We build picking robots and sell them through dealers to firms that fit out packing lines. Dealers ask for a three-arm delta robot with a turning tool, hung over a conveyor to pick, sort and pack light goods.

1. Volume is 300 a year. It is a middle-priced product: cost matters, but so does time lost on the line.
2. It carries 3 kg, gripper included, at up to 10 g throughout the working space.
3. The working space is 1,100 mm across. It covers tool-face heights from 920 to 1,100 mm below the cell frame's mounting face.
4. The tool turns 360 degrees each way, at 1,500 degrees a second or more, with 12 N m continuous.
5. The tool face follows ISO 9409-1-31.5-4-M5.
6. Our cell frame has three feet, 50 mm wide and 120 degrees apart. Each holds the robot by two M10 screws 28 mm apart, with an 8 mm pin midway, 87 mm from the centre.
7. Nothing may rise more than 130 mm above the feet's face. The fixed body stays within a 1,000 mm circle. The robot weighs 75 kg at most.
8. Our cabinet drives up to 3.4 kW of motors from three-phase 230 V. Its plugs are a round one with 24 contacts and earth, M28 x 1, and a 26-contact D-sub.
9. It works two shifts in dry halls at 5 to 40 °C, with dust and some splashes. No open grease above the goods.
10. If power fails, nothing drops. After a light collision, an operator gets it running again without tools.
11. Covers take a 100 N push at any point.
12. We are a machining and assembly shop. Mould tools must be plain two-part ones without slides, and our small fitting team has hand tools, a bench press and jigs.

## Design

**What 10 g asks of the arms**

Besides the 3 kg payload, about 2.2 kg of platform, shaft and rods moves with the tool. At 10 g that is 5.2 × 98 = 510 N, or 560 N with its weight. Sideways is the hard case, because the forearms stand steeply and push sideways poorly.

The links follow from the working space: shoulders on a 125 mm radius, upper arms 355 mm long with the balls 33 mm lower, forearms 850 mm, and platform balls on 50 mm. With the arms level, the forearms lean asin(430/850) = 30.4° and pass 323 mm from the shoulder axis. The worst pair then carries 2 × 510 / (3 × sin 30.4°) = 672 N. That asks 217 N m of its shoulder, or 223 with the weight, before the inertia of arm and drive. Lower down the forearms stand steeper: on the axis at 1,100 mm down, the same sum gives 271 N m.

**Layout: what may ride on the platform**

| Choice | Taken | Alternative | Why the alternative loses |
|---|---|---|---|
| Tool rotation | Drive in the base, telescopic shaft | Same drive on the platform | Adds 2.83 kg, or 278 N at 10 g, less the shaft's share, and a cable on the arms |
| Shoulder drives | In line with the shoulder axes, like a pinwheel | Radial, with a right-angle stage | Adds a bevel stage, with its play and cost, to each shoulder |
| Forearms | Carbon tube, 16 × 14 mm | Aluminium tube of that size | Buckles at π² × 69,000 × 1,331 / 850² = 1,250 N; a brake stop may load a rod with 1,600 N |
| Ball joints | Open cups held by springs | Closed rod ends | The rods tilt asin(550/850) = 40.3°, far more than common rod ends allow |

**Shoulders**

A 1 kW servo gives 3.18 N m. Through a 31:1 planetary reducer at 93% that makes 92 N m rated and 275 peak, at 580°/s. The reducer's taper roller bearings carry the arm. The brake holds 8 × 31 = 248 N m; weight and payload should ask under 45 wherever the shaft lets the platform go.

Each reducer sits in a 24 mm milled bracket, with four M8 screws and two pins to the base. Bracket, reducer and arm can thus be joined on the bench.

The upper arm is a 54 × 50 mm carbon tube bonded into a cast hub. At peak torque the tube bends with 203 N m where it leaves the hub, which is 50 MPa. The hub's neck sees a nominal 29 MPa or so at its first row of screw holes; the holes' edges may see three times that, 87 MPa, and cast A356-T6 endures some 60 to 90. How far the bonded tube relieves them is to be worked out, and the neck thickened if that falls short; then they are to be fatigue tested.

**Joints that come apart and go back**

Dry acetal liners on 16 mm balls need no grease. Each cup runs 1.5 mm past the ball's equator as a cylinder, so a force along the rod can't lever it off. A spring link near each end draws the two rods together: 5.4 N/mm × 27 mm = 145 N. A cup clears its ball at 9.5 mm of spread, which takes about 200 N. The link stops at 12 mm.

**Turning the tool through a changing distance**

A 400 W servo with a 10:1 reducer gives 1.27 × 10 = 12.7 N m before losses, at 1,800°/s. The motor could give three times that; its drive is set to 16 N m peak to spare the shaft.

The distance between the universal joints varies from 562 mm, at the top centre, to 948 mm, at the lower rim. That takes 386 mm of the telescope's 393.5 mm stroke. The joints bend 44.4° at the upper rim and allow 48°. The shaft's own two yokes lie in one plane, so the second joint cancels the ripple of the first.

Each half has two 14 mm carbon rods sliding in the other half's bushes. With the joints straight, rated torque loads each bush with 12,000 / (4 × 18) = 167 N, or 0.37 MPa over 14 × 32 mm. The halves always overlap by at least 72 mm, five rod diameters.

**Pieces, materials and processes**

| Pieces | Material | Process | What it asks of the shape |
|---|---|---|---|
| Base | A356 | Sand cast, milled | 1° draft, stock on the bracket seats |
| Top housing, arm hubs | A356 | Investment cast, milled | Stock on the milled faces |
| Brackets, elbow blocks, platform, slide holders | 6061 | Milled | Flat faces, straight bores |
| End holders; tool flange | 7075 | Milled; turned | Slit clamps; standard tool face |
| Flange ring, centre plate | 6061 | Turned, milled | Round registers |
| Yokes, crosses, drive and yoke flanges, spindle | 303 | Milled or turned | Plain bores for pressed parts |
| Ball studs, spring plungers | 420 | Turned, hardened | Round, with a 12 mm hexagon on the stud |
| Link forks, 3,600 a year | A380 | Die cast | 1° draft, bores machined |
| Socket liners | Acetal | Moulded | Open cup |
| Slide bushes | Filled PTFE | Turned, slit | Thin wall |
| Pods | ABS | Injection moulded | Drafted lips let two mould halves form the side opening |
| Pod lids | ABS | Vacuum formed, routed | 36 mm deep, 1° draft |

The pods are 248 mm deep and would thin badly in vacuum forming; the shallow lids need only a simple forming tool.

**Covers, cables and splashes**

The reducers are sealed and the servos are IP65, so the pods are only drained guards. A fan in each pod blows along reducer and servo, and air and water leave through slots in the belly.

Both sockets face sideways from the top housing, which keeps the headroom. Motor, encoder and fan cables drop beside the fourth servo and leave the base through a grommet into each pod. None runs on an arm.

**Assembly and service**

1. Press the universal joints together. Build the fourth drive on its centre plate and push it into the base from below.
2. Bond the upper arms in a jig, bolt each to its reducer and bracket, and fit the shoulders to the base, then their servos.
3. Lay the finished harnesses. Ring and empty housing go over them; the power socket is fixed through the housing's open window, which the plate with the encoder socket then closes.
4. Clamp on telescope and platform, hang the rods and pin the spring links.
5. Fit pods and lids, then master each axis: an arm's tube rests on a pin in its bracket, and a straightedge sets the fourth axis.

The frame's feet stand between the pods, so the lids lift off with the robot hanging. The telescope comes out at its end clamps for new bushes.

**Check against the brief**

| Target | Verdict |
|---|---|
| 300 a year, middle price | Processes suit the volume; not costed, which must be done before release |
| 3 kg at 10 g throughout | Missed sideways at the rim and in the lower part: at the rim opposite a shoulder, that shoulder is asked for over 275 N m at any height; on the axis at 1,100 mm down, 271 of 275 N m is used before the inertia of arm and drive, and near the lower rim the linkage comes close to a singular pose. On the axis with the arms level it is 223 N m: to be tested. The servos already use the whole 3.4 kW, so link lengths and reducer ratio must change before release; both are to be worked out for the whole space, with the inertia of arm and drive, and may cost speed and room |
| 1,100 mm across, 920 to 1,100 mm down | Met in nominal sizes: 1,100 mm across, 912 to 1,122 mm down |
| 360° each way, 1,500°/s, 12 N m | Turn and speed met: 360° each way, 1,800°/s. 12 N m isn't shown: 12.7 leaves 5.5% for losses, and the servo has no fan in its closed housing. Losses and heat are to be worked out; a ratio of up to 12:1 would keep 1,500°/s |
| Tool face, frame and plugs | Met: four M5 on 31.5 mm; 50 mm feet with two M10 28 mm apart and an 8 mm pin hole 87 mm out; M28 × 1 with 24 contacts and earth, D-sub with 26 |
| 130 mm above the feet | Met: 115.5 mm |
| 1,000 mm circle | Met: 864 mm |
| 75 kg | About 65 kg, estimated; to be weighed |
| 230 V, 3.4 kW | Met: 3 × 1 kW + 0.4 kW |
| Heat, dust, splashes, two shifts | To be tested |
| No open grease | Not met yet: the parts list has two plain 6002 bearings, and must call for sealed ones. Balls and bushes run dry, and reducers and needle cups are sealed |
| Nothing drops | Met for arms at rest: 248 N m against under 45. The stop itself is to be tested, and holding the goods is up to the gripper |
| Running again without tools after a light collision | To be tested; a cup takes about 200 N |
| 100 N on covers | To be tested |
| Two-part moulds, small team | Met: the pod's lips part at 3°, and pieces are pressed, bonded in jigs or screwed; the pod's warp is to be measured on first shots |

**Trade-offs I accept**

- The shaft winds up 1 to 4° at rated torque: 12 N m over 730 N m/rad with the arms level, and over 180 drawn out.
- The telescope has under 5 mm to spare at each end, and the ball joints only 0.2° at the rim: 40.3° of 40.5°. Whether tolerances and flexing at 10 g use that up stays open, to be settled with the new link lengths.
- There is no gripper feed. The base has an M8 thread on each face for the user's valve.
- The spring plunger has no flats for a spanner, and several covers are located by their screws only.

**Open point**

One shoulder driven far enough alone takes the platform out of its space, where parts can meet. Only the controller prevents it, which is too little when someone jogs the arms from close by: before release, jogging must be tied to the guard's door switches too, so that it works only from outside the shut guard. The model has none of the changes named here yet: it still has the link lengths, reducer ratio and telescope described above, and lacks the tie between jogging and the door switches.

design.py (build123d, millimetres) builds the pieces and their assembly, and ends with product, the parts list, where each made piece names the folder of its shop programs. Its other words: bodies: what moves as one, the first standing still; joins: how the copies of a body hold; joints: a tree, each at 0 in the pose drawn; flexible: thin and springy; stops: copies that meet at the end of a range; loops: pins that close a linkage; couples: gears, screws, belts and cables; springs: their two ends; order: each copy with the way it comes from, and how far; show: about six seconds of the product at work; stands: false if it is held, hung or bolted down; mounted: what a wall, door or bench holds; yearly: how many are made in a year; spec: the ratings, loads, sizes and flows of such a product; drives: what moves each axis; tools: tool points with their payload; harnesses: wires and cables with their ends, holds and runs, cut to length. Part 1 of 3:

FILE: design.py
"""Four-axis delta picking robot: 1,100 mm working diameter, 3 kg payload."""

import math
from collections import namedtuple
from types import SimpleNamespace

from build123d import *


# A station is one third of the robot: z = 0 at the shoulder axis, the arm toward -y, its pod toward -x.
X, Y, Z = Vector(1, 0, 0), Vector(0, 1, 0), Vector(0, 0, 1)
UP = (Align.CENTER, Align.CENTER, Align.MIN)
PITCH = {2.5: 0.45, 3: 0.5, 4: 0.7, 5: 0.8, 6: 1, 8: 1.25, 10: 1.5}
CLEAR = {2.5: 2.9, 3: 3.4, 4: 4.5, 5: 5.5, 6: 6.6, 8: 9}
LEAD, SLIP, GLUE = 0.5, 0.03, 0.2  # lead-in chamfer; play of a spigot and room for adhesive, on the diameter
DRAFT_ANGLE = 1
DRAFT = math.tan(math.radians(DRAFT_ANGLE))

# Axes and links
SHOULDER_R, ARM, ARM_DROP, FOREARM, PLATFORM_R, BALL_X = 125, 355, 33, 850, 50, 50
# The shoulder's range is the bare arm's swing; as on any delta, the hung platform ties the three together. The controller, in jogging too, keeps
# the tool inside a cylinder of 1,100 x 210 whose top lies 33 above this pose, with 385 of travel on the axis
SHOULDER_RANGE, TOOL_RANGE = [-47, 99], [-360, 360]
LEAN = math.degrees(math.asin((SHOULDER_R + ARM - PLATFORM_R) / FOREARM))
PLATFORM_Z = -ARM_DROP - FOREARM * math.cos(math.radians(LEAN))
SHAFT_TURN, HOLDER_TURN, HOUSING_TURN = -17, 45, -60

# Bought drives, measured from the output face: flange reducers of sizes 110 and 064, servos of 100 and 60 mm
BIG = SimpleNamespace(
    ratio=31, output=80, recess=40, output_circle=63, output_m=6, places=12, nose=6, pilot=110, seat=29, flange=145, flange_t=8, circle=135, m=5,
    body=100, adapter=109, length=139, square=100, motor_circle=115, motor_m=8, motor_pilot=95, motor_flange=12,
    shaft=19, shaft_length=40, rotor=52, stator=115, brake=40, encoder=35, encoder_d=84)
SMALL = SimpleNamespace(
    ratio=10, output=40, recess=20, output_circle=31.5, output_m=5, places=8, nose=3, pilot=64, seat=20, flange=86, flange_t=4, circle=79, m=4,
    body=60, adapter=55, length=80, square=60, motor_circle=70, motor_m=5, motor_pilot=50, motor_flange=7,
    shaft=14, shaft_length=28, rotor=32, stator=62, brake=33, encoder=25, encoder_d=54)
# Angled M23 and M12 sockets on top of a shoulder servo, swivelled toward the cables' way
POWER_ELBOW = SimpleNamespace(d=26, at=238, foot=BIG.square / 2, high=68, reach=22, swivel=22)
ENCODER_ELBOW = SimpleNamespace(d=14, at=310, foot=BIG.encoder_d / 2 - 2, high=62, reach=14, swivel=32)

# Base, drive brackets and centre plate
BASE_TOP, BASE_BOTTOM, BASE_FACE, BASE_BORE = 104, -98, 76, 108  # faces drafted
FIN_OUT, FIN_IN, FIN_TIP = -10, -31, -104.5
BASE_BREAK = 0.5  # chamfer on the cut edges that a hand meets
SEAT_X, SEAT_Y, SEAT_STOCK = -36, -52, 5.5  # ledge that carries a bracket
NOTCH_W, NOTCH_FLOOR, NOTCH_ANGLE, NOTCH_END = 22, 58, 210, 100  # cable way into each pod
GROMMET_AT, GROMMET_T, GROMMET_OVER, GROMMET_SLIT = 66, 6, 0.4, 0.4  # squeezed by the notch's walls and the flange ring
CABLES = {"motor": (8.1, 80), "encoder": (4.4, 92), "fan": (4.2, 68)}  # diameter, and height in the grommet
REGISTER_D, REGISTER_H = 112, 4
BRIM_D, BRIM_T, CENTRE_D, CENTRE_CIRCLE = 118, 8, 90, 104
CENTRE_SEAT, CENTRE_H = 20, 36  # the centre plate's spigot stands above its seat, and keeps the wrist reducer out of the gutter
DRAIN_D, DRAIN_R, FLUTE_D, FLUTE_R, DRAIN_ANGLE = 5, 42, 10, 44, 135  # two flutes and holes drain that gutter and vent the base
BRIM_Z = BASE_BOTTOM + BRIM_T
OUTPUT_Z = BRIM_Z + CENTRE_H - SMALL.seat
BRACKET_T, BRACKET_OUT, BRACKET_TOP = 24, -198, 95  # thickness
# Mastering: the arm's tube lies on a pin at 36.42 degrees, 8 beyond the hub's neck. Calibration stores each arm's own angle there
ZERO_PIN_D, ZERO_PIN_OUT, ZERO_PIN_DOWN = 8, 63, 85
CARRIER_T, CARRIER_W, CARRIER_HEAD, CARRIER_L = 8, 96, 64, 270
LID_GASKET_T = 2.3  # foam, squeezed by a third
TIE_X, TIE_Y = (-150, -205), -81  # cable ties

# Flange ring and top housing
RING_D, RING_BORE, RING_T, LUG_W, LUG_R = 182, 104, 15, 50, 97
HOUSING_GASKET_T, HOUSING_GAP = 1.2, 1  # free and squeezed
HOUSING_Z = BASE_TOP + RING_T + HOUSING_GAP
HOUSING_D, HOUSING_H, HOUSING_WALL, FOOT_D, FOOT_T, FOOT_CIRCLE = 126, 114.5, 3.5, 150, 3, 139
BOX, BOX_FRONT, BOX_WINDOW, PLATE_T = 92, 75, 76, 2
SOCKET_CARRIER_T, SOCKET_THREAD = 10, 6  # all of the carrier's threads are blind
SOCKET_FLANGE_W, SOCKET_FLANGE_H, SOCKET_FLANGE_T, SOCKET_BACK = 66, 24, 2.5, 10  # the encoder socket
BOX_Z = HOUSING_H - BOX / 2
PLATE_GASKET_T, PLATE_GAP = 1.5, 1  # foam, free and squeezed
PORT_D, PORT_Z, PORT_PAD = 38, 80.5, 49
PORT_WALL, PORT_M, PORT_FLAT, PORT_NUT_T, COUPLING_M, PORT_PITCH = 5, 32, 15, 5, 28, 1  # the power socket and its ring nut lie sunk in the port
PORT_MOUTH, PORT_FLANGE_D = PORT_WALL + PORT_NUT_T + 1, PORT_M + 8
BOX_WALL, ACCESS_D = 4, 7  # plugged holes that let a driver through the box to two foot screws
EARTH_LUG, EARTH_LUG_W, EARTH_LUG_T = Vector(-24, -34, HOUSING_H - 13.5), 14, 7  # faces the window
SLOT_W, SLOT_H, SLOT_UP = 50, 14, 2

# Pods and lids
POD_R, POD_NOSE, POD_TOE, POD_END, POD_RIM, POD_WALL = 107.5, (-300, -123), 1.4, -34, 71.5, 3  # flanks drafted
POD_SHALLOW, POD_DEEP, POD_EDGE, POD_CORNER, BELLY_CORNER = -BASE_BOTTOM, 177, 6, 14, (95, 163)
BELLY_FROM, BELLY_STEP, BELLY = 168, 12, [POD_SHALLOW, 101, 114, 130, 145, 157, 166, 172, 175, 176.5, POD_DEEP, POD_DEEP]
SEAM_X, WINDOW_Y, WINDOW_X = FIN_TIP - 1, BRACKET_OUT - 3.5, -44
# Both edges of the cut-out turn inward as lips that deepen toward the floor, so that the mould parts along them at 3 degrees
SHUT_OFF, EDGE_DRAFT, RETURN_T, RETURN_RIM, RETURN_ROOT = 3, 0.6, 2, 0.3, 1.5
RELIEF, RELIEF_L = 7, 20  # the floor's edge steps back to the foot of the outer lip
POD_FLOOR = POD_WALL - POD_SHALLOW
LID_H, LID_EDGE, LID_OVER, LID_SEAM, LID_BAY = 36, 4, 0.3, 0.3, RING_D + 3
LID_TOP = POD_RIM + LID_H
POD_SLEEVE_D, LID_SLEEVE_D, LID_SLEEVE_L = 7, 8, 4.6  # sleeves that keep the screws from crushing the plastic
BLOCK_W, BLOCK_T, BLOCK_LAP, BLOCK_SCREW = 16, 17, 25, 9.5
FAN_W, FAN_T, FAN_PITCH, FAN_AT = 60, 25, 50, Vector(-102, -68, POD_FLOOR)
VENT_W, VENT_PITCH, INLETS, OUTLETS, OUTLET_X = 6.4, 10, (40, 53, 57, 53, 40), (66, 66, 0, 66, 66), 26  # slots under the fan and in the belly's lowest place

# Upper arm
HUB_D, HUB_W, HUB_POCKET, HUB_FLOOR, HUB_PILOT_H, HUB_EYE = 82, 62, 74.5, 40, 5, 26  # to the reducer's ISO 9409-1-63 face
HUB_CORE, HUB_WEB, HUB_CORNER = 50, 8, 4  # the screws run through a ring 16 thick, which carries the neck
HUB_RIM_D, HUB_RIM_T, HUB_BEAD_D, HUB_BEAD_AT, HUB_SKIRT = 77, 1.5, 75.3, 11.5, 14.5  # the cap snaps into a groove
FINGER_R, FINGER_ROOT, FINGER_GAP_ANGLE, FINGER_GAP_W = 36.2, 2, 85, 10
SLEEVE_D, NECK_D, NECK_END = 59, 61, 93
NECK_FLARE, FLARE_ANGLE, NECK_BLEND, NECK_SEAT, NECK_CORNER = 61, 8, 10, 45, 3  # the neck swells toward the drum and blends into it
TUBE_D, TUBE_BORE, TUBE_END = 54, 50, 360
TUBE_FROM = NECK_SEAT + NECK_CORNER - math.sqrt(NECK_CORNER * GLUE)  # the seat's round corner stops and centres the tube
ELBOW_FROM, BAR_W, BAR_T, ELBOW_BELOW, ELBOW_BEVEL = 330, 52, 18, 10, 4
ELBOW_END = ARM + BAR_T / 2
INSERT_ROWS, INSERT_BORE, INSERT_W = (65, 85, 340), 38, 14  # rings behind the rows of screws

# Forearm
BALL_D, STUD_NECK, STUD_HEX, STUD_M, STUD_THREAD = 16, 7.5, 12, 8, 15  # tightened to 20 N m
STUD_SEAT = BALL_X - BAR_W / 2
HEAD_D, SHANK_D, SHANK_END, SPIGOT_L = 26, 18, 53, 32
# The cup runs on past the ball's equator as a cylinder, so no force along the rod can lever it off: 910 N with the payload at 10 g at radius 400,
# 1,600 N when the brakes fall in at the lower rim. The spring links only keep it seated, and a blow from the side still frees it.
MOUTH, MOUTH_FLAT, MOUTH_RAMP, MOUTH_BLEND = 1.5, 14, 26, 10
LINER_D, LINER_DEPTH, LINER_CORNER, LINER_PRESS, LINER_LEAD = 18, 9.5, 8, 0.2, 0.3
CUP_EASE = 0.24  # the free cup is so much wider than the ball; pressing the liner in closes it by 0.21
ROD_D, ROD_BORE = 16, 14
LINK_AT, LINK_PIN = 41, 4
FORK_W, FORK_GAP, FORK_T, FORK_THROAT, FORK_L, FORK_M = 26.4, 18.4, 9, 16, 23, 5
FORK_EYE, FORK_LEG = 5.5, (FORK_W - FORK_GAP) / 2  # a dry bearing bush in each leg
FORK_SEAT = BALL_X - FORK_L
BARREL_D, BARREL_BORE, BARREL_MOUTH, BARREL_FLOOR, BARREL_PITCH = 20, 16.6, -21, 24.5, 1  # bore and thread
CAP_D, CAP_RIM, CAP_TIP = 25, -7, -25.5
PLUNGER_D, PLUNGER_HEAD_T, SPREAD = 6, 2.5, 12  # a cup clears its ball at a spread of 9.5, which takes 200 N
SPRING = SimpleNamespace(wire=2, outer=16, coils=11, free=68.5, fitted=41.5)  # 5.4 N/mm: 145 N on each pair of balls
PLUNGER_HEAD = BARREL_MOUTH + SPRING.fitted

# Telescopic shaft
YOKE_W, YOKE_BACK_W, YOKE_GAP, YOKE_T, YOKE_THROAT, YOKE_ROOT, YOKE_L = 49, 39, 28, 18, 24, 5.5, 32
# Each yoke is screwed on from behind, so that a joint comes off whole. At 25 N m the screw grips 25 N m, and two dowels back it
YOKE_M, YOKE_DOWEL, YOKE_DOWEL_L, YOKE_DOWEL_X = 8, 4, 10, 9
CROSS_W, CROSS_T, TRUNNION_D, TRUNNION_L, TRUNNION_OUT = 26, 13, 8, 16, 8  # hardened pins, pressed to height by a hollow ram that stops on the cross
TRUNNION_END = CROSS_W / 2 + TRUNNION_OUT
NEEDLE_D, NEEDLE_L, NEEDLE_FLOOR = 12, 8, 1  # drawn-cup needle bearings, whose closed ends centre the cross
EYE_D = NEEDLE_D - 0.02  # N7, as a drawn cup needs
CLIP_GROOVE_D, CLIP_GROOVE_W, CLIP_T, CLIP_ROOM = 12.5, 1.1, 1, 0.2  # a DIN 472 circlip behind each cup
CLIP_AT = TRUNNION_END + NEEDLE_FLOOR + CLIP_ROOM
# With half of their fibres at 45 degrees (G = 28 GPa) the rods give the shaft 180 N m/rad drawn out, and 730 in this pose.
RAIL_D, RAIL_BORE, RAIL_L, RAIL_R, RAIL_SEAT = 14, 10, 470, 18, 12
PLUG_L, LIP_D = 28, 11.5  # a plug in each end of a rod bears the clamp, and the rod stops on a lip
HOLDER_T, HOLDER_D, SLIDER_D, BOSS_D, BOSS_H, SLIDE_BUSH_D = 13, 21, 58, 21.5, 24, 17.5
CLAMP_M, CLAMP_OUT, CLAMP_JAW, CLAMP_THREAD, CLAMP_EAR, SLIT_W, SLIDER_SLIT = 4, 10.6, 4, 8, 14, 1, 70  # each rod's slit clamp grips 30 N m
# A bush's collar stands out of the holder's outer face, and lengthens the guide. Rated torque presses it with 0.37 MPa
BUSH_COLLAR_D, BUSH_COLLAR_T, BUSH_BARB_D, BUSH_BARB_L, BUSH_SLIT = 20, 8, 18.1, 2, 2
BUSH_L = BUSH_COLLAR_T + BOSS_H
BUSH_CORD, BUSH_GROOVE_D, BUSH_GROOVE_W = 1, 15.75, 1.4  # an O-ring closes the slit bush onto its rod
BUSH_LEAD_L, BUSH_LEAD_ANGLE = 2, 15  # the seat's lead-in for ring and barb, to ISO 3601-2; tumbling rounds its edges
GUIDE_MIN = 72  # the halves overlap by five rod diameters at least
BUFFER_D, BUFFER_L, BUFFER_OUT = 12, 18, BUSH_COLLAR_T + 1.5  # the buffers stand out of both faces of a slide holder
BUFFER_IN = GUIDE_MIN / 2 - BUSH_COLLAR_T - HOLDER_T
DRIVE_FLANGE_D, DRIVE_FLANGE_T, DRIVE_RIM_D, DRIVE_FLANGE_RIM = 60, 9, 46, 2.5
# The upper joint's own flange, whose screws stand clear of the fork
YOKE_FLANGE_T, YOKE_PILOT_D, YOKE_PILOT_H, YOKE_FLANGE_CIRCLE, YOKE_FLANGE_M, YOKE_HEAD_ROOM = 6, 44, 2, 52, 4, 14
DRIVE_RECESS = YOKE_PILOT_H + 0.5
UPPER_CROSS_Z = OUTPUT_Z - DRIVE_FLANGE_T - YOKE_FLANGE_T - YOKE_L

# Platform and tool spindle, measured from the plane of the balls
PLATFORM_T, PLATFORM_HUB_D, PLATFORM_BOTTOM, SPOKE_W, PLATFORM_BEVEL = 16, 48, -28, 24, 3
BEARING_BORE, BEARING_D, BEARING_W, BEARING_Z = 15, 32, 9, (-24, -3)  # two 6002
SPACER_L = BEARING_Z[1] - BEARING_Z[0] - BEARING_W
RACE_SEAT, RETAINER_T, COLLAR_D, SPINDLE_HEAD_D, COLLAR_TOP, SPINDLE_END = 27, 4, 20, 26, 18, -46
SPINDLE_BORE = 8.5  # one screw draws tool flange, spindle and yoke together
FLANGE_D, FLANGE_TOP, FLANGE_FACE, FLAT_Z, FLAT_R, FLAT_W, FLAT_ANGLES = 45, -30, -60, -40, 6.8, 6, (150, 210)
FLANGE_RIM_D, FLANGE_RIM_L = 40, 6  # the 40 h8 rim of ISO 9409-1-31.5-4-M5
LOWER_CROSS_Z = PLATFORM_Z + COLLAR_TOP + YOKE_L
SHAFT_GAP = UPPER_CROSS_Z - LOWER_CROSS_Z - 2 * YOKE_L - HOLDER_T - RAIL_L - 2 * (HOLDER_T - RAIL_SEAT)
SHAFT_STROKE = RAIL_L - 2 * RAIL_SEAT - HOLDER_T - BUFFER_OUT - 2 * BUFFER_IN  # from buffer to buffer; the working space leaves 3 at each end
SHAFT_RANGE = [BUFFER_OUT - SHAFT_GAP, SHAFT_STROKE + BUFFER_OUT - SHAFT_GAP]

# Holes: kind is drill, flat, ream or tap; sink a countersink's diameter; bore a counterbore's diameter and depth
Bore = namedtuple("Bore", "at along d depth kind through sink bore", defaults=("drill", True, 0, None))


def polar(r, angle, z=0):
    return Vector(r * math.cos(math.radians(angle)), r * math.sin(math.radians(angle)), z)


def circle_of(d, count, start=0, z=0):
    return [polar(d / 2, start + 360 * k / count, z) for k in range(count)]


def output_screws(drive, z=0):
    """A reducer's output face has a thread at every place but one, which takes the dowel."""
    return circle_of(drive.output_circle, drive.places, 90, z)[1:]


def tapped(points, along, m, depth, through=False):
    return [Bore(Vector(p), along, m, depth, "tap", through) for p in points]


def clearance(points, along, m, depth, sunk=False, bore=None):
    return [Bore(Vector(p), along, CLEAR[m], depth, sink=2.24 * m * sunk, bore=bore) for p in points]


def reamed(points, along, d, depth, through=True):
    return [Bore(Vector(p), along, d, depth, "ream", through) for p in points]


def yoke_seat(z=0):
    """The dowel holes in a face that takes a yoke."""
    return reamed([p + Z * z for p in YOKE_DOWELS], -Z, YOKE_DOWEL, YOKE_DOWEL_L / 2, False)


def point(place, p=(0, 0, 0)):
    return (place * Pos(Vector(p))).position


def way(place, direction):
    return point(place, direction) - place.position


def moved(places, holes):
    return [h._replace(at=point(place, h.at), along=way(place, h.along)) for place in places for h in holes]


THIRDS = [Rot(0, 0, 120 * k) for k in range(3)]
SHOULDER = Pos(0, -SHOULDER_R, 0)
HUB_FACE = Pos(-HUB_W / 2, 0, 0) * Rot(0, -90, 0)
DRIVE = SHOULDER * HUB_FACE
POD = Pos(*POD_NOSE) * Rot(0, 0, POD_TOE)
BLOCKS = [POD * Rot(0, 0, side * swing) * Pos(x, side * (POD_R - POD_WALL - 0.25 * bool(swing)), POD_RIM) * Rot(0, 0, -90 * side)
          for x, side, swing in ((0, -1, 7), (0, 1, 7), (176, 1, 0), (248, -1, 0))]  # the first two stand on the nose's curve
VENTS = [(place * Pos(0, (k - (len(lengths) - 1) / 2) * VENT_PITCH), length) for place, lengths in ((Pos(FAN_AT.X, FAN_AT.Y), INLETS), (POD * Pos(OUTLET_X, 0), OUTLETS))
         for k, length in enumerate(lengths) if length]
NOTCH = Rot(0, 0, NOTCH_ANGLE)
# A clamp's frame lies on the rod's axis: x runs out along the slit, and y toward the screw's head.
HOLDER_CLAMPS = [Pos(0, 0, -HOLDER_T / 2) * Rot(0, a, 0) * Pos(RAIL_R, 0, 0) for a in (0, 180)]
SLIDER_CLAMPS = [Rot(0, 0, a) * Pos(RAIL_R, 0, -HOLDER_T / 2) * Rot(0, 0, SLIDER_SLIT) * Rot(180, 0, 0) for a in (0, 180)]
FRONT = Pos(0, -BOX_FRONT, BOX_Z) * Rot(90, 0, 0)
BRACKET_BACK, BRACKET_MID = SEAT_X - BRACKET_T, SEAT_X - BRACKET_T / 2

SEAT_SCREWS, SEAT_DOWELS = [(-63, z) for z in (-83, -53, 53, 83)], [(-63, z) for z in (-68, 68)]
RING_SCREWS = [polar(63.5, a + 120 * k) for k in range(3) for a in (-90, -60)]
LID_SCREWS = [Vector(x, -SHOULDER_R + y) for x in (BRACKET_MID, -87) for y in (-35.5, 35.5)]
CARRIER_SCREWS = [Vector(BRACKET_MID, y) for y in (-107, -130)]
POD_SCREWS = [Vector(-52, y) for y in (-90, -170)]
PLATE_SCREWS = [Vector(x, y) for x in (-42, 42) for y in (-20, 30)]
INNER_SCREWS = [Vector(x, y) for x in (-33.5, 33.5) for y in (-23, 10, 35)]
SOCKET_SCREWS = [Vector(x, SLOT_UP + y) for x in (-28.5, 28.5) for y in (-7.5, 7.5)]

BASE_TOP_HOLES = tapped([p + Z * BASE_TOP for p in RING_SCREWS], -Z, 8, 16)
BASE_BOTTOM_HOLES = tapped(circle_of(CENTRE_CIRCLE, 6, 0, BRIM_Z), Z, 5, 11)
BASE_SEAT_HOLES = tapped([(SEAT_X, *p) for p in SEAT_SCREWS], X, 8, 19) + reamed([(SEAT_X, *p) for p in SEAT_DOWELS], X, 6, 12, False)
BASE_FACE_HOLES = tapped([(24, (BASE_TOP + 88) * DRAFT - BASE_FACE - 0.1, -88)], Y, 8, 10)  # for the user's valve or hose bracket
BASE_EARTH_HOLES = moved([third * NOTCH for third in THIRDS[:2]], tapped([((BASE_BORE / 2 + GROMMET_AT) / 2, 0, NOTCH_FLOOR)], -Z, 4, 9))
BRACKET_SEAT_HOLES = clearance([(BRACKET_BACK, *p) for p in SEAT_SCREWS], X, 8, BRACKET_T)
BRACKET_DOWEL_HOLES = reamed([(SEAT_X, *p) for p in SEAT_DOWELS], -X, 6, 13, False)
BRACKET_ZERO_HOLES = reamed([(SEAT_X, -SHOULDER_R - ZERO_PIN_OUT, -ZERO_PIN_DOWN)], -X, ZERO_PIN_D, 16, False)
BRACKET_DRIVE_HOLES = moved([DRIVE], tapped(circle_of(BIG.circle, 8, 22.5, BIG.seat), -Z, BIG.m, 14))
BRACKET_EDGE_HOLES = tapped([p + Z * BRACKET_TOP for p in CARRIER_SCREWS], -Z, 5, 11) + tapped([p + Z * POD_FLOOR for p in POD_SCREWS], Z, 5, 11)
CARRIER_HOLES = clearance([p + Z * CARRIER_T for p in CARRIER_SCREWS], -Z, 5, CARRIER_T, sunk=True)
CARRIER_LID_HOLES = tapped([p + Z * CARRIER_T for p in LID_SCREWS], -Z, 6, CARRIER_T, True)
CENTRE_HOLES = clearance(circle_of(CENTRE_CIRCLE, 6, 0, -BRIM_T), Z, 5, BRIM_T)
CENTRE_DRIVE_HOLES = tapped(circle_of(SMALL.circle, 8, 22.5, CENTRE_H), -Z, SMALL.m, 10)
CENTRE_DRAIN_HOLES = [Bore(p, Z, DRAIN_D, BRIM_T) for p in circle_of(2 * DRAIN_R, 2, DRAIN_ANGLE, -BRIM_T)]
# Mastering: a straightedge on pins in these two holes lies flat on the upper yoke's flank when the wrist is at 0
CENTRE_ZERO_HOLES = moved([Rot(0, 0, SHAFT_TURN + 90)], reamed([(x, YOKE_T / 2 - 3, -BRIM_T) for x in (-40, 40)], Z, 6, 6, False))
RING_HOLES = clearance([p + Z * RING_T for p in RING_SCREWS], -Z, 8, RING_T, bore=(14, 8.5))
RING_FOOT_HOLES = moved([Rot(0, 0, HOUSING_TURN)], tapped(circle_of(FOOT_CIRCLE, 8, 22.5, RING_T), -Z, 3, 8))
# The cell's frame comes down on three feet, each as wide as a lug, with two M10 and a pin. They stand between the pods and leave the lids free.
# Eye bolts in the same threads lift the robot
RING_FRAME_HOLES = moved(THIRDS, tapped([(x, -87, RING_T) for x in (-14, 14)], -Z, 10, RING_T, True)) + moved(THIRDS, reamed([(0, -87, RING_T)], -Z, 8, RING_T))
FOOT_HOLES = clearance(circle_of(FOOT_CIRCLE, 8, 22.5, FOOT_T), -Z, 3, FOOT_T)
BOX_HOLES = moved([FRONT], tapped(PLATE_SCREWS, -Z, 3, 9.5))
HOUSING_EARTH_HOLES = tapped([EARTH_LUG], Y, 4, EARTH_LUG_T, True)
ACCESS_HOLES = [Bore(Vector(h.at.X, h.at.Y, z), -Z, ACCESS_D, BOX_WALL + 0.5) for z in (HOUSING_H - BOX + BOX_WALL, HOUSING_H) for h in FOOT_HOLES if h.at.Y < -HOUSING_D / 2]
POD_HOLES = [Bore(p - Z * POD_SHALLOW, Z, POD_SLEEVE_D + 0.5, POD_WALL) for p in POD_SCREWS]
FAN_SCREWS = [Vector(x, y) * FAN_PITCH / 2 for x in (-1, 1) for y in (-1, 1)]
POD_FAN_HOLES = clearance([FAN_AT + p - Z * POD_WALL for p in FAN_SCREWS], Z, 5, POD_WALL)
LID_HOLES = [Bore(p + Z * LID_TOP, -Z, LID_SLEEVE_D + 0.5, POD_WALL) for p in LID_SCREWS]
LID_RIM_HOLES = moved(BLOCKS, clearance([(BLOCK_SCREW, 0, LID_H)], -Z, 3, POD_WALL, sunk=True))
BLOCK_HOLES = [Bore(Vector(BLOCK_SCREW, 0, LID_H - POD_WALL), -Z, 4, 9, through=False)]
HUB_HOLES = moved([HUB_FACE], clearance(output_screws(BIG, -HUB_FLOOR), Z, BIG.output_m, HUB_FLOOR))
HUB_DOWEL_HOLES = moved([HUB_FACE], reamed([polar(BIG.output_circle / 2, 90)], -Z, 6, 10, False))
SLEEVE_HOLES = [h for y, d in zip(INSERT_ROWS, (NECK_D, NECK_D, SLEEVE_D)) for out in (-X, Z, X) for h in clearance([out * d / 2 - Y * y], -out, 4, 6)]
INSERT_HOLES = [h for out in (-X, Y, X) for h in tapped([out * (TUBE_BORE - GLUE) / 2], -out, 4, 6.2, True)]
BAR_STUD_HOLES = [h for out in (-X, X) for h in tapped([out * BAR_W / 2], -out, STUD_M, STUD_THREAD + 2)]
BAR_LOCK_HOLES = tapped([(x, -BAR_T / 2, 0) for x in (-15, 15)], Y, 4, 6, True)
ELBOW_BAR, PLATFORM_BARS = Pos(0, -ARM, -ARM_DROP), [t * Pos(0, -PLATFORM_R, 0) for t in THIRDS]
ELBOW_EDGES = [ELBOW_BAR * Pos(0, side * BAR_T / 2, -ELBOW_BELOW) for side in (1, -1)]
PLATFORM_EDGES = [bar * Pos(0, -BAR_T / 2, side * PLATFORM_T / 2) for side in (-1, 1) for bar in PLATFORM_BARS]
SOCKET_HOLES = reamed([(0, SHANK_D / 2, LINK_AT)], -Y, LINK_PIN, SHANK_D)
SOCKET_RELIEF_HOLES = [Bore(X * (0.5 - LINER_DEPTH), -X, 3, 1.3, "flat", False)]  # room for what is left of the liner's gate
FORK_HOLES = reamed([(0, FORK_W / 2, 0)], -Y, FORK_EYE, FORK_W) + tapped([(0, 0, FORK_L)], -Z, FORK_M, FORK_L - FORK_THROAT + 0.5, True)
YOKE_DOWELS = circle_of(2 * YOKE_DOWEL_X, 2)
YOKE_SCREW_HOLES = tapped([Z * YOKE_L], -Z, YOKE_M, YOKE_L - YOKE_THROAT, True)
YOKE_DOWEL_HOLES = reamed([p + Z * YOKE_L for p in YOKE_DOWELS], -Z, YOKE_DOWEL, YOKE_DOWEL_L / 2 + 0.5, False)  # blind, so that the dowels are shut in
YOKE_EYE_HOLES = reamed([(YOKE_W / 2, 0, 0)], -X, EYE_D, YOKE_W)
HOLDER_YOKE_HOLES, HOLDER_SCREW_HOLES = moved([Rot(0, 0, HOLDER_TURN)], yoke_seat()), clearance([-Z * HOLDER_T], Z, YOKE_M, HOLDER_T, sunk=True)
YOKE_FLANGE_HOLES = clearance(circle_of(YOKE_FLANGE_CIRCLE, 4, 45), -Z, YOKE_FLANGE_M, YOKE_FLANGE_T)
CROSS_HOLES = [h for out in (X, Y) for h in reamed([out * CROSS_W / 2], -out, TRUNNION_D - 0.02, CROSS_W)]
HOLDER_HOLES = [Bore(Vector(x, 0, -HOLDER_T), Z, LIP_D, HOLDER_T, bore=(RAIL_D, RAIL_SEAT)) for x in (-RAIL_R, RAIL_R)]
CLAMP_HOLES = [Bore(Vector(CLAMP_OUT, CLAMP_JAW + 6, 0), -Y, 7.5, 6, "flat", False), Bore(Vector(CLAMP_OUT, CLAMP_JAW, 0), -Y, CLEAR[CLAMP_M], CLAMP_JAW, "flat", False)]
HOLDER_CLAMP_HOLES = CLAMP_HOLES + tapped([(CLAMP_OUT, 0, 0)], -Y, CLAMP_M, CLAMP_THREAD, True)
SLIDER_CLAMP_HOLES = CLAMP_HOLES + tapped([(CLAMP_OUT, 0, 0)], -Y, CLAMP_M, CLAMP_THREAD + 1.2)
SLIDER_BUFFER_HOLES = [Bore(Vector(0, 0, z), along, BUFFER_D + GLUE, BUFFER_L - proud, "flat", False) for z, along, proud in ((0, -Z, BUFFER_OUT), (-HOLDER_T, Z, BUFFER_IN))]
SLIDER_BUSH_HOLES = [Bore(Vector(0, y, -BOSS_H), Z, SLIDE_BUSH_D, BOSS_H, "ream", bore=(BUSH_BARB_D + 0.4, BUSH_BARB_L + 0.1)) for y in (-RAIL_R, RAIL_R)]
DRIVE_FLANGE_HOLES = clearance(circle_of(SMALL.output_circle, 4, 45, -DRIVE_RECESS), -Z, SMALL.output_m, DRIVE_FLANGE_T - DRIVE_RECESS, sunk=True)
DRIVE_DOWEL_HOLES = reamed([polar(SMALL.output_circle / 2, -90, -DRIVE_RECESS)], -Z, SMALL.output_m, DRIVE_FLANGE_T - DRIVE_RECESS)
DRIVE_YOKE_HOLES = tapped(circle_of(YOKE_FLANGE_CIRCLE, 4), -Z, YOKE_FLANGE_M, DRIVE_FLANGE_T, True)
RETAINER_SCREWS = circle_of(40, 3, -90)
PLATFORM_HOLES = tapped([p + Z * PLATFORM_T / 2 for p in RETAINER_SCREWS], -Z, 3, 8)
RETAINER_HOLES = clearance([p + Z * RETAINER_T for p in RETAINER_SCREWS], -Z, 3, RETAINER_T)
FLANGE_LOCK_HOLES = [h for a in FLAT_ANGLES for h in tapped([polar(FLANGE_D / 2, a, FLAT_Z)], -polar(1, a), 5, (FLANGE_D - BEARING_BORE) / 2 + 0.5, True)]
# Threads, dowel hole, recess and rim to ISO 9409-1-31.5-4-M5
TOOL_HOLES = tapped(circle_of(31.5, 4, 45, FLANGE_FACE), Z, 5, 9) + reamed([polar(31.5 / 2, 90, FLANGE_FACE)], Z, 5, 6, False)


# Turned outlines are (radius, z) in rising z; a third number is the radius of the arc that leads to the point.
def land(d, z0, z1, first=0.0, last=0.0):
    """A diameter from z0 to z1, with a chamfer at either end (negative in a bore)."""
    r = d / 2
    return ([(r - first, z0)] if first else []) + [(r, z0 + abs(first)), (r, z1 - abs(last))] + ([(r - last, z1)] if last else [])


def bowl(d, floor, corner, top):
    """A diameter that rises from a round corner."""
    return [(d / 2 - corner, floor), (d / 2, floor + corner, corner), (d / 2, top)]


def on_ball(d, r):
    return r, math.sqrt(d * d / 4 - r * r), d / 2


Outline = namedtuple("Outline", "outside inside", defaults=((),))
CENTRE_PLATE = Outline(land(BRIM_D - 0.5, -BRIM_T, 0, LEAD) + land(CENTRE_D - 0.1, 0, CENTRE_H, 0, 1), land(SMALL.pilot, -BRIM_T, CENTRE_H, 0, -LEAD))
RING_REGISTER = land(REGISTER_D - 0.12, 1 - REGISTER_H, 0, LEAD)
HUB_CAP = Outline([(HUB_POCKET / 2 - 0.3, -HUB_SKIRT), *land(HUB_BEAD_D, -HUB_BEAD_AT - 1, -HUB_BEAD_AT - 0.5), *land(HUB_POCKET - 0.2, -HUB_BEAD_AT, -HUB_RIM_T),
                   *land(HUB_RIM_D - 0.3, -HUB_RIM_T, 0)], land(HUB_POCKET - 4, -HUB_SKIRT, -FINGER_ROOT) + land(3, -FINGER_ROOT, 0))  # a hook in the hole pulls it off
TUBE_INSERT = Outline(land(TUBE_BORE - GLUE, -INSERT_W / 2, INSERT_W / 2, 0, LEAD), land(INSERT_BORE, -INSERT_W / 2, INSERT_W / 2))
STUD_HEAD = [(0, -BALL_D / 2), (BALL_D / 2, 0, BALL_D / 2), on_ball(BALL_D, STUD_NECK / 2), (STUD_NECK / 2, 10.5), *land(13.6, 16.5, STUD_SEAT)]
STUD_RELIEF = [(4.1, STUD_SEAT), (3.1, STUD_SEAT + 1, -1), (3.1, STUD_SEAT + 2.5)]
STUD_TAIL = STUD_RELIEF + land(STUD_M, STUD_RELIEF[-1][1], STUD_SEAT + STUD_THREAD, 0, 1)
SOCKET_HEAD = [(0, -HEAD_D / 2), (HEAD_D / 2, 0, HEAD_D / 2), on_ball(HEAD_D, 11), (SHANK_D / 2, 2 * on_ball(HEAD_D, 11)[1], -HEAD_D / 2)]
SOCKET_TAIL = [(SHANK_D / 2, SHANK_END - LEAD), (SHANK_D / 2 - LEAD, SHANK_END), *land(ROD_BORE - GLUE, SHANK_END, SHANK_END + SPIGOT_L, 0, 1)]
FORK_THREAD = (FORK_SEAT + 1.5, BALL_X - FORK_THROAT)
BARREL = Outline(land(18.6, BARREL_MOUTH, BARREL_MOUTH + 2.5) + land(BARREL_D, BARREL_MOUTH + 2.5, FORK_SEAT, LEAD, 1)
                 + land(3.8, FORK_SEAT, FORK_THREAD[0]) + land(FORK_M, *FORK_THREAD, 0, LEAD), land(BARREL_BORE, BARREL_MOUTH, BARREL_FLOOR))
BARREL_CAP = Outline([(7, CAP_TIP), *land(CAP_D, CAP_TIP + 6, CAP_RIM, 0, 1)],
                     land(PLUNGER_D, CAP_TIP, BARREL_MOUTH) + land(BARREL_D - BARREL_PITCH, BARREL_MOUTH, BARREL_MOUTH + 2) + land(BARREL_D, BARREL_MOUTH + 2, CAP_RIM))
PLUNGER = Outline(land(FORK_M, -FORK_THREAD[1], -FORK_THREAD[0], LEAD) + land(3.8, -FORK_THREAD[0], -FORK_SEAT) + land(PLUNGER_D - 0.12, -FORK_SEAT, BARREL_MOUTH + SPREAD)
                  + land(11, BARREL_MOUTH + SPREAD, PLUNGER_HEAD, LEAD) + land(BARREL_BORE - 0.2, PLUNGER_HEAD, PLUNGER_HEAD + PLUNGER_HEAD_T))
BUSH_GROOVE = [BUSH_L - (BOSS_H + side * BUSH_GROOVE_W) / 2 for side in (1, -1)]
SLIDE_BUSH = Outline(land(BUSH_COLLAR_D, 0, BUSH_COLLAR_T) + land(SLIDE_BUSH_D, BUSH_COLLAR_T, BUSH_GROOVE[0]) + land(BUSH_GROOVE_D, *BUSH_GROOVE)
                     + land(SLIDE_BUSH_D, BUSH_GROOVE[1], BUSH_L - BUSH_BARB_L) + [(BUSH_BARB_D / 2, BUSH_L - BUSH_BARB_L), (SLIDE_BUSH_D / 2 - 0.2, BUSH_L)],
                     land(RAIL_D + SLIP, 0, BUSH_L))
ROD_PLUG = Outline(land(LIP_D - 0.3, RAIL_SEAT - HOLDER_T + 0.2, 0) + land(RAIL_BORE - GLUE, 0, PLUG_L, 0, 1))
DRIVE_RIM_END = -DRIVE_FLANGE_T - DRIVE_FLANGE_RIM
DRIVE_FLANGE = Outline(land(DRIVE_RIM_D, DRIVE_RIM_END, -DRIVE_FLANGE_T) + land(DRIVE_FLANGE_D, -DRIVE_FLANGE_T, 0, 0, LEAD),
                       land(SMALL.output + SLIP, DRIVE_RIM_END, -DRIVE_FLANGE_T, -LEAD) + land(YOKE_HEAD_ROOM, -DRIVE_FLANGE_T, -DRIVE_RECESS)
                       + land(YOKE_PILOT_D, -DRIVE_RECESS, 0, 0, -0.3))
YOKE_FLANGE_BACK = -YOKE_FLANGE_T - YOKE_PILOT_H
YOKE_FLANGE = Outline(land(YOKE_PILOT_D - SLIP, YOKE_FLANGE_BACK, -YOKE_FLANGE_T, 0.3) + land(DRIVE_FLANGE_D, -YOKE_FLANGE_T, 0, 0, 0.3), land(CLEAR[YOKE_M], YOKE_FLANGE_BACK, 0))
RETAINER_SPIGOT = PLATFORM_T / 2 + 0.2 - BEARING_Z[1] - BEARING_W  # clamps the outer rings, 0.2 clear of the hub
RETAINER = Outline(land(BEARING_D - 0.1, -RETAINER_SPIGOT, 0, LEAD) + land(PLATFORM_HUB_D, 0, RETAINER_T),
                   land(RACE_SEAT, -RETAINER_SPIGOT, RETAINER_T))
OUTER_SPACER = Outline(land(BEARING_D - 0.1, 0, SPACER_L, 0, LEAD), land(RACE_SEAT, 0, SPACER_L))
INNER_SPACER = Outline(land(COLLAR_D - 1, 0, SPACER_L, 0, LEAD), land(BEARING_BORE + 0.1, 0, SPACER_L))
SPINDLE = Outline(land(BEARING_BORE - SLIP, SPINDLE_END, BEARING_Z[0], LEAD) + land(BEARING_BORE + 0.01, BEARING_Z[0], BEARING_Z[1] + BEARING_W)
                  + land(COLLAR_D, BEARING_Z[1] + BEARING_W, BEARING_Z[1] + BEARING_W + 1) + land(SPINDLE_HEAD_D, BEARING_Z[1] + BEARING_W + 1, COLLAR_TOP, 0, LEAD),
                  land(SPINDLE_BORE, SPINDLE_END, COLLAR_TOP))
FLANGE_WEB = FLANGE_FACE + 6
TOOL_FLANGE = Outline(land(FLANGE_RIM_D - 0.02, FLANGE_FACE, FLANGE_FACE + FLANGE_RIM_L, LEAD) + land(FLANGE_D, FLANGE_FACE + FLANGE_RIM_L, FLANGE_TOP, 1.5, 1.5)
                      + land(COLLAR_D, FLANGE_TOP, BEARING_Z[0]),
                      land(20, FLANGE_FACE, FLANGE_WEB, -LEAD) + land(CLEAR[YOKE_M], FLANGE_WEB, SPINDLE_END - 1, (CLEAR[YOKE_M] - 2.24 * YOKE_M) / 2)
                      + land(BEARING_BORE, SPINDLE_END - 1, BEARING_Z[0], 0, -LEAD))


# Features that many pieces share; each works on the part being built.
def turn(outside, inside=(), mode=Mode.ADD):
    """Revolves an outline about z, less its bore."""
    for outline, how in ((outside, mode), (inside, Mode.SUBTRACT))[:1 + bool(inside)]:
        points = [(0, outline[0][1]), *outline, (0, outline[-1][1]), (0, outline[0][1])]
        with BuildSketch(Plane.XZ, mode=Mode.PRIVATE) as half:
            with BuildLine():
                for a, b in zip(points, points[1:]):
                    if len(b) == 3:
                        RadiusArc(a[:2], b[:2], -b[2])
                    elif math.dist(a[:2], b) > 1e-6:
                        Line(a[:2], b)
            make_face()
        revolve(half.sketch, Axis.Z, mode=how)


def pilot(hole):
    """Diameter and depth of the drill that goes before a tap or reamer."""
    if hole.kind == "tap":
        return math.ceil(round(10 * (hole.d - PITCH[hole.d]), 3)) / 10, hole.depth + 3 * PITCH[hole.d]
    return (round(hole.d - 0.2, 1), hole.depth + 1) if hole.kind == "ream" else (hole.d, hole.depth)


def drill(holes):
    for h in holes:
        r, deep = h.d / 2, h.depth
        steps = [(r, 0), (r, deep)]
        if h.sink:
            steps[:1] = [(h.sink / 2, 0), (r, h.sink / 2 - r)]
        if h.bore:
            steps[:1] = [(h.bore[0] / 2, 0), (h.bore[0] / 2, h.bore[1]), (r, h.bore[1])]
        if h.kind in ("tap", "ream") and not h.through:
            r, deep = pilot(h)[0] / 2, pilot(h)[1]
            steps += [(r, h.depth), (r, deep)]
            deep += 0.36 * r
        half = Face(Wire.make_polygon([(0, 0, 0), *((x, 0, z) for x, z in steps), (0, 0, deep)]))
        add(Plane(h.at, z_dir=h.along) * Solid.revolve(half, 360, Axis.Z), mode=Mode.SUBTRACT)


def rod(d, start, end, mode=Mode.ADD):
    run = Vector(end) - Vector(start)
    with Locations(Plane(Vector(start), z_dir=run)):
        Cylinder(d / 2, run.length, align=UP, mode=mode)


def block(low, high, mode=Mode.ADD):
    with Locations(Vector(low)):
        Box(*(Vector(high) - Vector(low)), align=Align.MIN, mode=mode)


def bevel(edges, size):
    """Chamfers a ball bar along these edges."""
    with Locations(edges):
        Box(BAR_W + 2, size * math.sqrt(2), size * math.sqrt(2), rotation=(45, 0, 0), mode=Mode.SUBTRACT)


def corners(sketch, *points):
    return [sketch.vertices().sort_by_distance(Vector(p))[0] for p in points]


def turned(outline, holes=()):
    with BuildPart() as piece:
        turn(*outline)
        drill(holes)
    return piece.part


# Base
def base_casting(stock=0.0):
    """The hub as it leaves the sand: a pinwheel of three faces, ledges and fins."""
    crease = -(BASE_FACE - FIN_OUT / 2) / math.cos(math.radians(30))
    tip, ledge_x, ledge_y = FIN_TIP - SEAT_STOCK, SEAT_X - SEAT_STOCK, SEAT_Y - SEAT_STOCK
    third = [(crease, FIN_OUT), (tip, FIN_OUT), (tip, FIN_IN), (-70, FIN_IN), (-56, ledge_y), (ledge_x, ledge_y), (ledge_x, -BASE_FACE)]
    with BuildPart() as casting:
        with BuildSketch(Plane.XY.offset(BASE_TOP + stock)) as plan:
            Polygon(*[point(t, p) for t in THIRDS for p in third], align=None)
            fillet(plan.vertices(), 5)
        extrude(amount=BASE_BOTTOM - BASE_TOP - 2 * stock)
        draft(casting.faces().sort_by(Axis.Z)[1:-1], Plane.XY.offset(BASE_TOP), -DRAFT_ANGLE)
    return casting.part


def base_faced():
    """The casting with its ledges and the tips of its fins milled."""
    with BuildPart() as faced:
        add(base_casting())
        with BuildSketch(Plane.XY.offset(BASE_BOTTOM)):
            with PolarLocations(0, 3):
                Polygon((SEAT_X, SEAT_Y), (-70, SEAT_Y), (-70, -80), (SEAT_X, -80), align=None)
                Polygon((FIN_TIP, 0), (-120, 0), (-120, -40), (FIN_TIP, -40), align=None)
        extrude(amount=BASE_TOP - BASE_BOTTOM, mode=Mode.SUBTRACT)
    return faced.part


def make_base():
    with BuildPart() as base:
        add(base_faced())
        ledge = BRIM_Z + CENTRE_SEAT
        turn(land(BRIM_D, BASE_BOTTOM, BRIM_Z) + land(CENTRE_D, BRIM_Z, ledge) + land(BASE_BORE, ledge + (BASE_BORE - CENTRE_D) / 2, BASE_TOP - REGISTER_H)
             + land(REGISTER_D, BASE_TOP - REGISTER_H, BASE_TOP), mode=Mode.SUBTRACT)
        underside, *_, top = base.faces().sort_by(Axis.Z)
        tips = [base.faces().sort_by_distance(point(t, (FIN_TIP, (FIN_OUT + FIN_IN) / 2)))[0] for t in THIRDS]
        chamfer([edge for rim in (underside, top.outer_wire(), *tips) for edge in rim.edges()], BASE_BREAK)
        with BuildSketch(Plane.XY.offset(NOTCH_FLOOR)):
            with PolarLocations(NOTCH_END / 2, 3, NOTCH_ANGLE):
                Rectangle(NOTCH_END, NOTCH_W)
        extrude(amount=BASE_TOP - NOTCH_FLOOR, mode=Mode.SUBTRACT)
        drill(BASE_TOP_HOLES + BASE_BOTTOM_HOLES + BASE_EARTH_HOLES + moved(THIRDS, BASE_SEAT_HOLES + BASE_FACE_HOLES))
    return base.part


def make_drive_bracket():
    with BuildPart() as bracket:
        block((BRACKET_BACK, BRACKET_OUT, POD_FLOOR), (SEAT_X, SEAT_Y - 0.5, BRACKET_TOP))
        fillet(bracket.edges().filter_by(Axis.X).group_by(Axis.Y)[0], 8)
        rod(BIG.pilot, (BRACKET_BACK, -SHOULDER_R, 0), (SEAT_X, -SHOULDER_R, 0), Mode.SUBTRACT)
        chamfer(bracket.faces().sort_by(Axis.X)[0].inner_wires()[0].edges(), LEAD)
        drill(BRACKET_SEAT_HOLES + BRACKET_DOWEL_HOLES + BRACKET_ZERO_HOLES + BRACKET_DRIVE_HOLES + BRACKET_EDGE_HOLES)
    return bracket.part


def make_lid_carrier():
    """Its head takes the lid's screws, its tail backs the lid against a push, and the encoder cable is tied to its inner rail."""
    with BuildPart() as carrier:
        with BuildSketch():
            with Locations((SEAT_X - 2 - CARRIER_L / 2, -SHOULDER_R)):
                RectangleRounded(CARRIER_L, CARRIER_W, 6)
                with Locations((-35, 0)):
                    RectangleRounded(CARRIER_L - 100, CARRIER_W - 40, 10, mode=Mode.SUBTRACT)
            with Locations([(x, TIE_Y - 7) for x in TIE_X]):
                SlotOverall(22, 6, mode=Mode.SUBTRACT)
        extrude(amount=CARRIER_T)
        drill(CARRIER_HOLES + CARRIER_LID_HOLES)
    return carrier.part


def make_lid_gasket():
    with BuildPart() as gasket:
        with BuildSketch():
            with Locations((SEAT_X - 2 - CARRIER_HEAD / 2, -SHOULDER_R)):
                RectangleRounded(CARRIER_HEAD, CARRIER_W, 6)
            with Locations(LID_SCREWS):
                Circle(LID_HOLES[0].d / 2, mode=Mode.SUBTRACT)
        extrude(amount=LID_GASKET_T)
    return gasket.part


def make_cable_grommet():
    """The cables go in through its slit, and the notch squeezes it shut on them. Bonded in with sealant, it closes the base's bore from the pod."""
    with BuildPart() as grommet:
        with BuildSketch():
            with Locations((0, (BASE_TOP + NOTCH_FLOOR) / 2)):
                Rectangle(NOTCH_W + 2 * GROMMET_OVER, BASE_TOP - NOTCH_FLOOR + 2 * GROMMET_OVER)
            for d, high in CABLES.values():
                with Locations((0, high)):
                    Circle(d / 2, mode=Mode.SUBTRACT)
                    Rectangle(GROMMET_SLIT, BASE_TOP, align=(Align.CENTER, Align.MIN), mode=Mode.SUBTRACT)
        extrude(amount=GROMMET_T)
    return grommet.part


def make_centre_plate():
    with BuildPart() as plate:
        turn(*CENTRE_PLATE)
        with PolarLocations(FLUTE_R, 2, DRAIN_ANGLE):
            Cylinder(FLUTE_D / 2, CENTRE_H, align=UP, mode=Mode.SUBTRACT)
            Box(FLUTE_D, FLUTE_D, CENTRE_H, align=(Align.MIN, Align.CENTER, Align.MIN), mode=Mode.SUBTRACT)
        drill(CENTRE_HOLES + CENTRE_DRIVE_HOLES + CENTRE_ZERO_HOLES + CENTRE_DRAIN_HOLES)
    return plate.part

def make_flange_ring():
    with BuildPart() as ring:
        with BuildSketch() as plan:
            Circle(RING_D / 2)
            with PolarLocations(LUG_R / 2, 3, -90):
                RectangleRounded(LUG_R, LUG_W, 2)
            fillet(plan.vertices().filter_by(lambda v: abs(Vector(v).length - RING_D / 2) < 0.01), 5.5)
        extrude(amount=RING_T)
        turn(RING_REGISTER, land(RING_BORE, -REGISTER_H, RING_T))
        drill(RING_HOLES + RING_FOOT_HOLES + RING_FRAME_HOLES)
    return ring.part


# Top housing
def housing_skin(stock=0.0):
    with BuildPart() as skin:
        Cylinder(HOUSING_D / 2, HOUSING_H, rotation=(0, 0, -90), align=UP)
        block((-BOX / 2, -BOX_FRONT - 5, HOUSING_H - BOX), (BOX / 2, 0, HOUSING_H))
        fillet(skin.edges().group_by(Axis.Z)[-1], 1.5)
        split(bisect_by=Plane(FRONT).offset(stock), keep=Keep.BOTTOM)
        turn(land(FOOT_D, -stock, FOOT_T) + [(HOUSING_D / 2 + 1, FOOT_T), (HOUSING_D / 2, FOOT_T + 1, -1)])
    return skin.part


def housing_room(past=0.0):
    with BuildPart() as room:
        turn(land(HOUSING_D - 2 * HOUSING_WALL, -past, HOUSING_H - HOUSING_WALL))
        fillet(room.edges().sort_by(Axis.Z)[-1], 2)
        with BuildSketch(Plane.YZ.offset(PORT_PAD)):
            SlotCenterPoint((0, HOUSING_H), (0, PORT_Z), PORT_D + 10)
        extrude(amount=15, mode=Mode.SUBTRACT)
        block(EARTH_LUG - (X + Z) * EARTH_LUG_W / 2, EARTH_LUG + (EARTH_LUG_W / 2, EARTH_LUG_T, HOUSING_H), Mode.SUBTRACT)
    return room.part


def housing_window(past=0.0):
    with BuildPart() as window:
        with BuildSketch(Plane(FRONT).offset(past)):
            RectangleRounded(BOX_WINDOW, BOX - 2 * BOX_WALL, 3)
        extrude(amount=-35 - past)
    return window.part


def port_hole():
    """Its flat keeps the power socket from turning."""
    with BuildSketch(Plane.YZ.offset(PORT_PAD), mode=Mode.PRIVATE) as hole:
        with Locations((0, PORT_Z)):
            Circle(PORT_M / 2 + 0.1)
            with Locations((0, PORT_FLAT + 0.1)):
                Rectangle(PORT_M, PORT_M, align=(Align.CENTER, Align.MIN), mode=Mode.SUBTRACT)
    return hole.sketch


def make_top_housing():
    with BuildPart() as housing:
        add(housing_skin())
        add([housing_room(), housing_window()], mode=Mode.SUBTRACT)
        rod(PORT_D, (PORT_PAD + PORT_WALL, 0, PORT_Z), (HOUSING_D, 0, PORT_Z), Mode.SUBTRACT)
        extrude(port_hole(), PORT_WALL, dir=X, mode=Mode.SUBTRACT)
        drill(FOOT_HOLES + BOX_HOLES + HOUSING_EARTH_HOLES + ACCESS_HOLES)
    return housing.part


def socket_slot():
    with Locations((0, SLOT_UP)):
        return RectangleRounded(SLOT_W - 2, SLOT_H - 2, 1, mode=Mode.PRIVATE)


def make_plate_gasket():
    """Covers the plate's whole back: it seals against the housing, and against the socket carrier round the slot and each screw."""
    with BuildPart() as gasket:
        with BuildSketch():
            RectangleRounded(BOX, BOX, 2)
            add(socket_slot(), mode=Mode.SUBTRACT)
            for places, m in ((PLATE_SCREWS, 3), (INNER_SCREWS, 2.5)):
                with Locations(places):
                    Circle(CLEAR[m] / 2, mode=Mode.SUBTRACT)
        extrude(amount=PLATE_GASKET_T)
    return gasket.part


def make_socket_gasket():
    """Between the encoder socket's flange and the carrier's back."""
    with BuildPart() as gasket:
        with BuildSketch():
            with Locations((0, SLOT_UP)):
                RectangleRounded(SOCKET_FLANGE_W, SOCKET_FLANGE_H, 1)
            add(socket_slot(), mode=Mode.SUBTRACT)
            with Locations(SOCKET_SCREWS):
                Circle(CLEAR[2.5] / 2, mode=Mode.SUBTRACT)
        extrude(amount=PLATE_GASKET_T)
    return gasket.part


def make_housing_gasket():
    with BuildPart() as gasket:
        with BuildSketch():
            Circle(FOOT_D / 2)
            Circle(HOUSING_D / 2 - HOUSING_WALL, mode=Mode.SUBTRACT)
            with PolarLocations(FOOT_CIRCLE / 2, 8, 22.5):
                Circle(2, mode=Mode.SUBTRACT)
        extrude(amount=HOUSING_GASKET_T)
    return gasket.part


def make_connector_plate():
    with BuildPart() as plate:
        with BuildSketch():
            RectangleRounded(BOX, BOX, 2)
            with Locations((0, SLOT_UP)):
                RectangleRounded(SLOT_W, SLOT_H, 1, mode=Mode.SUBTRACT)
            for places, m in ((PLATE_SCREWS, 3), (INNER_SCREWS, 2.5)):
                with Locations(places):
                    Circle(CLEAR[m] / 2, mode=Mode.SUBTRACT)
        extrude(amount=PLATE_T)
    return plate.part


SOCKET_FLANGE_HOLES = tapped(SOCKET_SCREWS, Z, 2.5, SOCKET_THREAD)
SOCKET_CARRIER_HOLES = tapped([p + Z * SOCKET_CARRIER_T for p in INNER_SCREWS], -Z, 2.5, SOCKET_THREAD) + SOCKET_FLANGE_HOLES


def make_socket_carrier():
    with BuildPart() as carrier:
        with BuildSketch():
            with Locations((0, 6)):
                RectangleRounded(BOX_WINDOW - 1.5, 68, 3)
            add(socket_slot(), mode=Mode.SUBTRACT)
        extrude(amount=SOCKET_CARRIER_T)
        drill(SOCKET_CARRIER_HOLES)
    return carrier.part


# Pods
def pod_section(x, depth, wall, top, slope=0.0, sides=(1, -1)):
    """Across the pod, x from the nose's axis: drafted flanks, and corners that swell as the belly deepens."""
    swell = (depth - POD_SHALLOW) / (POD_DEEP - POD_SHALLOW)
    across, high = (POD_CORNER + (c - POD_CORNER) * swell for c in BELLY_CORNER)
    aslant = wall * (math.hypot(1, slope) - 1)  # a sloping floor is cut aslant
    flank = [(POD_R - wall - (POD_RIM - z) * DRAFT, z) for z in (top, high - depth, wall + aslant - depth)]
    foot = (flank[2][0] + wall + 1.6 * aslant - across, flank[2][1])
    with BuildSketch(Plane(POD * Plane.YZ.offset(x).location), mode=Mode.PRIVATE) as section:
        with BuildLine():
            for side in sides:
                a, b, c, d = [(side * y, z) for y, z in (*flank, foot)]
                if side:
                    Line(a, b)
                    Bezier(b, c, d, weights=[1, math.sqrt(0.5), 1])
                else:
                    Line(a, d)
            Line(d, foot)
            Line(a, flank[0])
        make_face()
    return section.sketch


def pod_form(wall=0.0, past=0.0):
    """The pod's outside, or with a wall its inside, which runs past the rim."""
    top, along = POD_RIM + past, way(POD, X)
    slopes = [0, *((b - a) / (2 * BELLY_STEP) for a, b in zip(BELLY, BELLY[2:])), 0]
    sections = [pod_section(BELLY_FROM - k * BELLY_STEP, depth, wall, top, slopes[k]) for k, depth in enumerate(BELLY)]
    with BuildPart() as form:
        extrude(sections[0], -POD_NOSE[0] - BELLY_FROM, dir=along)
        loft(sections)
        extrude(sections[-1], BELLY_FROM - (len(BELLY) - 1) * BELLY_STEP, dir=-along)
        revolve(pod_section(0, POD_DEEP, wall, top, sides=(1, 0)), Axis(POD.position, Z), 180)
        split(bisect_by=Plane((POD_END - wall, 0, POD_RIM), z_dir=(1, 0, -DRAFT)), keep=Keep.BOTTOM)
        fillet(form.faces().sort_by(Axis.X)[-1].edges().sort_by(Axis.Z)[:-1], POD_EDGE - wall)
    return form.part


def pod_cut_out(lip=0.0):
    """The cut-out in which base and bracket stand, or the whole corner up to the backs of its lips."""
    spread = (POD_RIM + POD_SHALLOW + 1) * math.tan(math.radians(EDGE_DRAFT)) + lip
    seam, edge = SEAM_X - spread, WINDOW_Y - spread
    floor = [(seam, FIN_IN + 1.5), (-68.5, FIN_IN + 1.5), (-56, SEAT_Y - 1.5), (WINDOW_X, SEAT_Y - 1.5), (WINDOW_X, WINDOW_Y + RELIEF_L), (WINDOW_X - RELIEF, edge)]
    with BuildPart() as cut_out:
        with BuildSketch(Plane.XY.offset(-POD_SHALLOW - 1)) as plan:
            Polygon((seam, 10), *([(seam, edge)] if lip else floor), (-10, edge), (-10, 10), align=None)
            if not lip:
                fillet(corners(plan, *floor), 3.2)
        extrude(amount=POD_SHALLOW + POD_RIM + 3, taper=EDGE_DRAFT)
    return cut_out.part


def pod_shut_off():
    """The slopes on which the lips end, and on which the mould's halves meet across the cut-out."""
    end = POD_END - POD_WALL - RETURN_RIM
    flank = [point(POD, (x, POD_R - POD_WALL - RETURN_RIM)) for x in (POD_END + POD_WALL - POD_NOSE[0], BELLY_FROM)]
    with BuildPart() as slopes:
        with BuildSketch(Plane.XY.offset(POD_RIM + 2)):
            Polygon((end, WINDOW_Y - RELIEF_L), (end, WINDOW_Y), (end + POD_WALL, WINDOW_Y + RELIEF_L), *flank, (flank[1].X, WINDOW_Y - RELIEF_L), align=None)
        extrude(amount=-POD_RIM - POD_SHALLOW - 2)
        draft(slopes.faces().sort_by(Axis.Z)[1:-1], Plane.XY.offset(POD_RIM), -SHUT_OFF)
    return slopes.part


def pod_room():
    inside = pod_form(POD_WALL, 1)
    with BuildPart() as room:
        add(inside)
        add(pod_cut_out(RETURN_T), mode=Mode.SUBTRACT)
        fillet([room.edges().sort_by_distance(p)[0] for p in ((SEAM_X, 0, 0), (POD_END, WINDOW_Y, 0))], RETURN_ROOT)
        add(inside & pod_shut_off())
    return room.part


def pod_vents():
    with BuildPart() as vents:
        with BuildSketch():
            for place, length in VENTS:
                with Locations(place):
                    SlotOverall(length, VENT_W)
        extrude(amount=-POD_DEEP - 1)
    return vents.part


def make_pod():
    """A guard round a sealed drive. The fan blows along reducer and servo, and air and water leave through the belly."""
    with BuildPart() as pod:
        add(pod_form())
        for hollow in (pod_cut_out(), pod_room(), pod_vents()):
            add(hollow, mode=Mode.SUBTRACT)
        drill(POD_HOLES + POD_FAN_HOLES)
    return pod.part
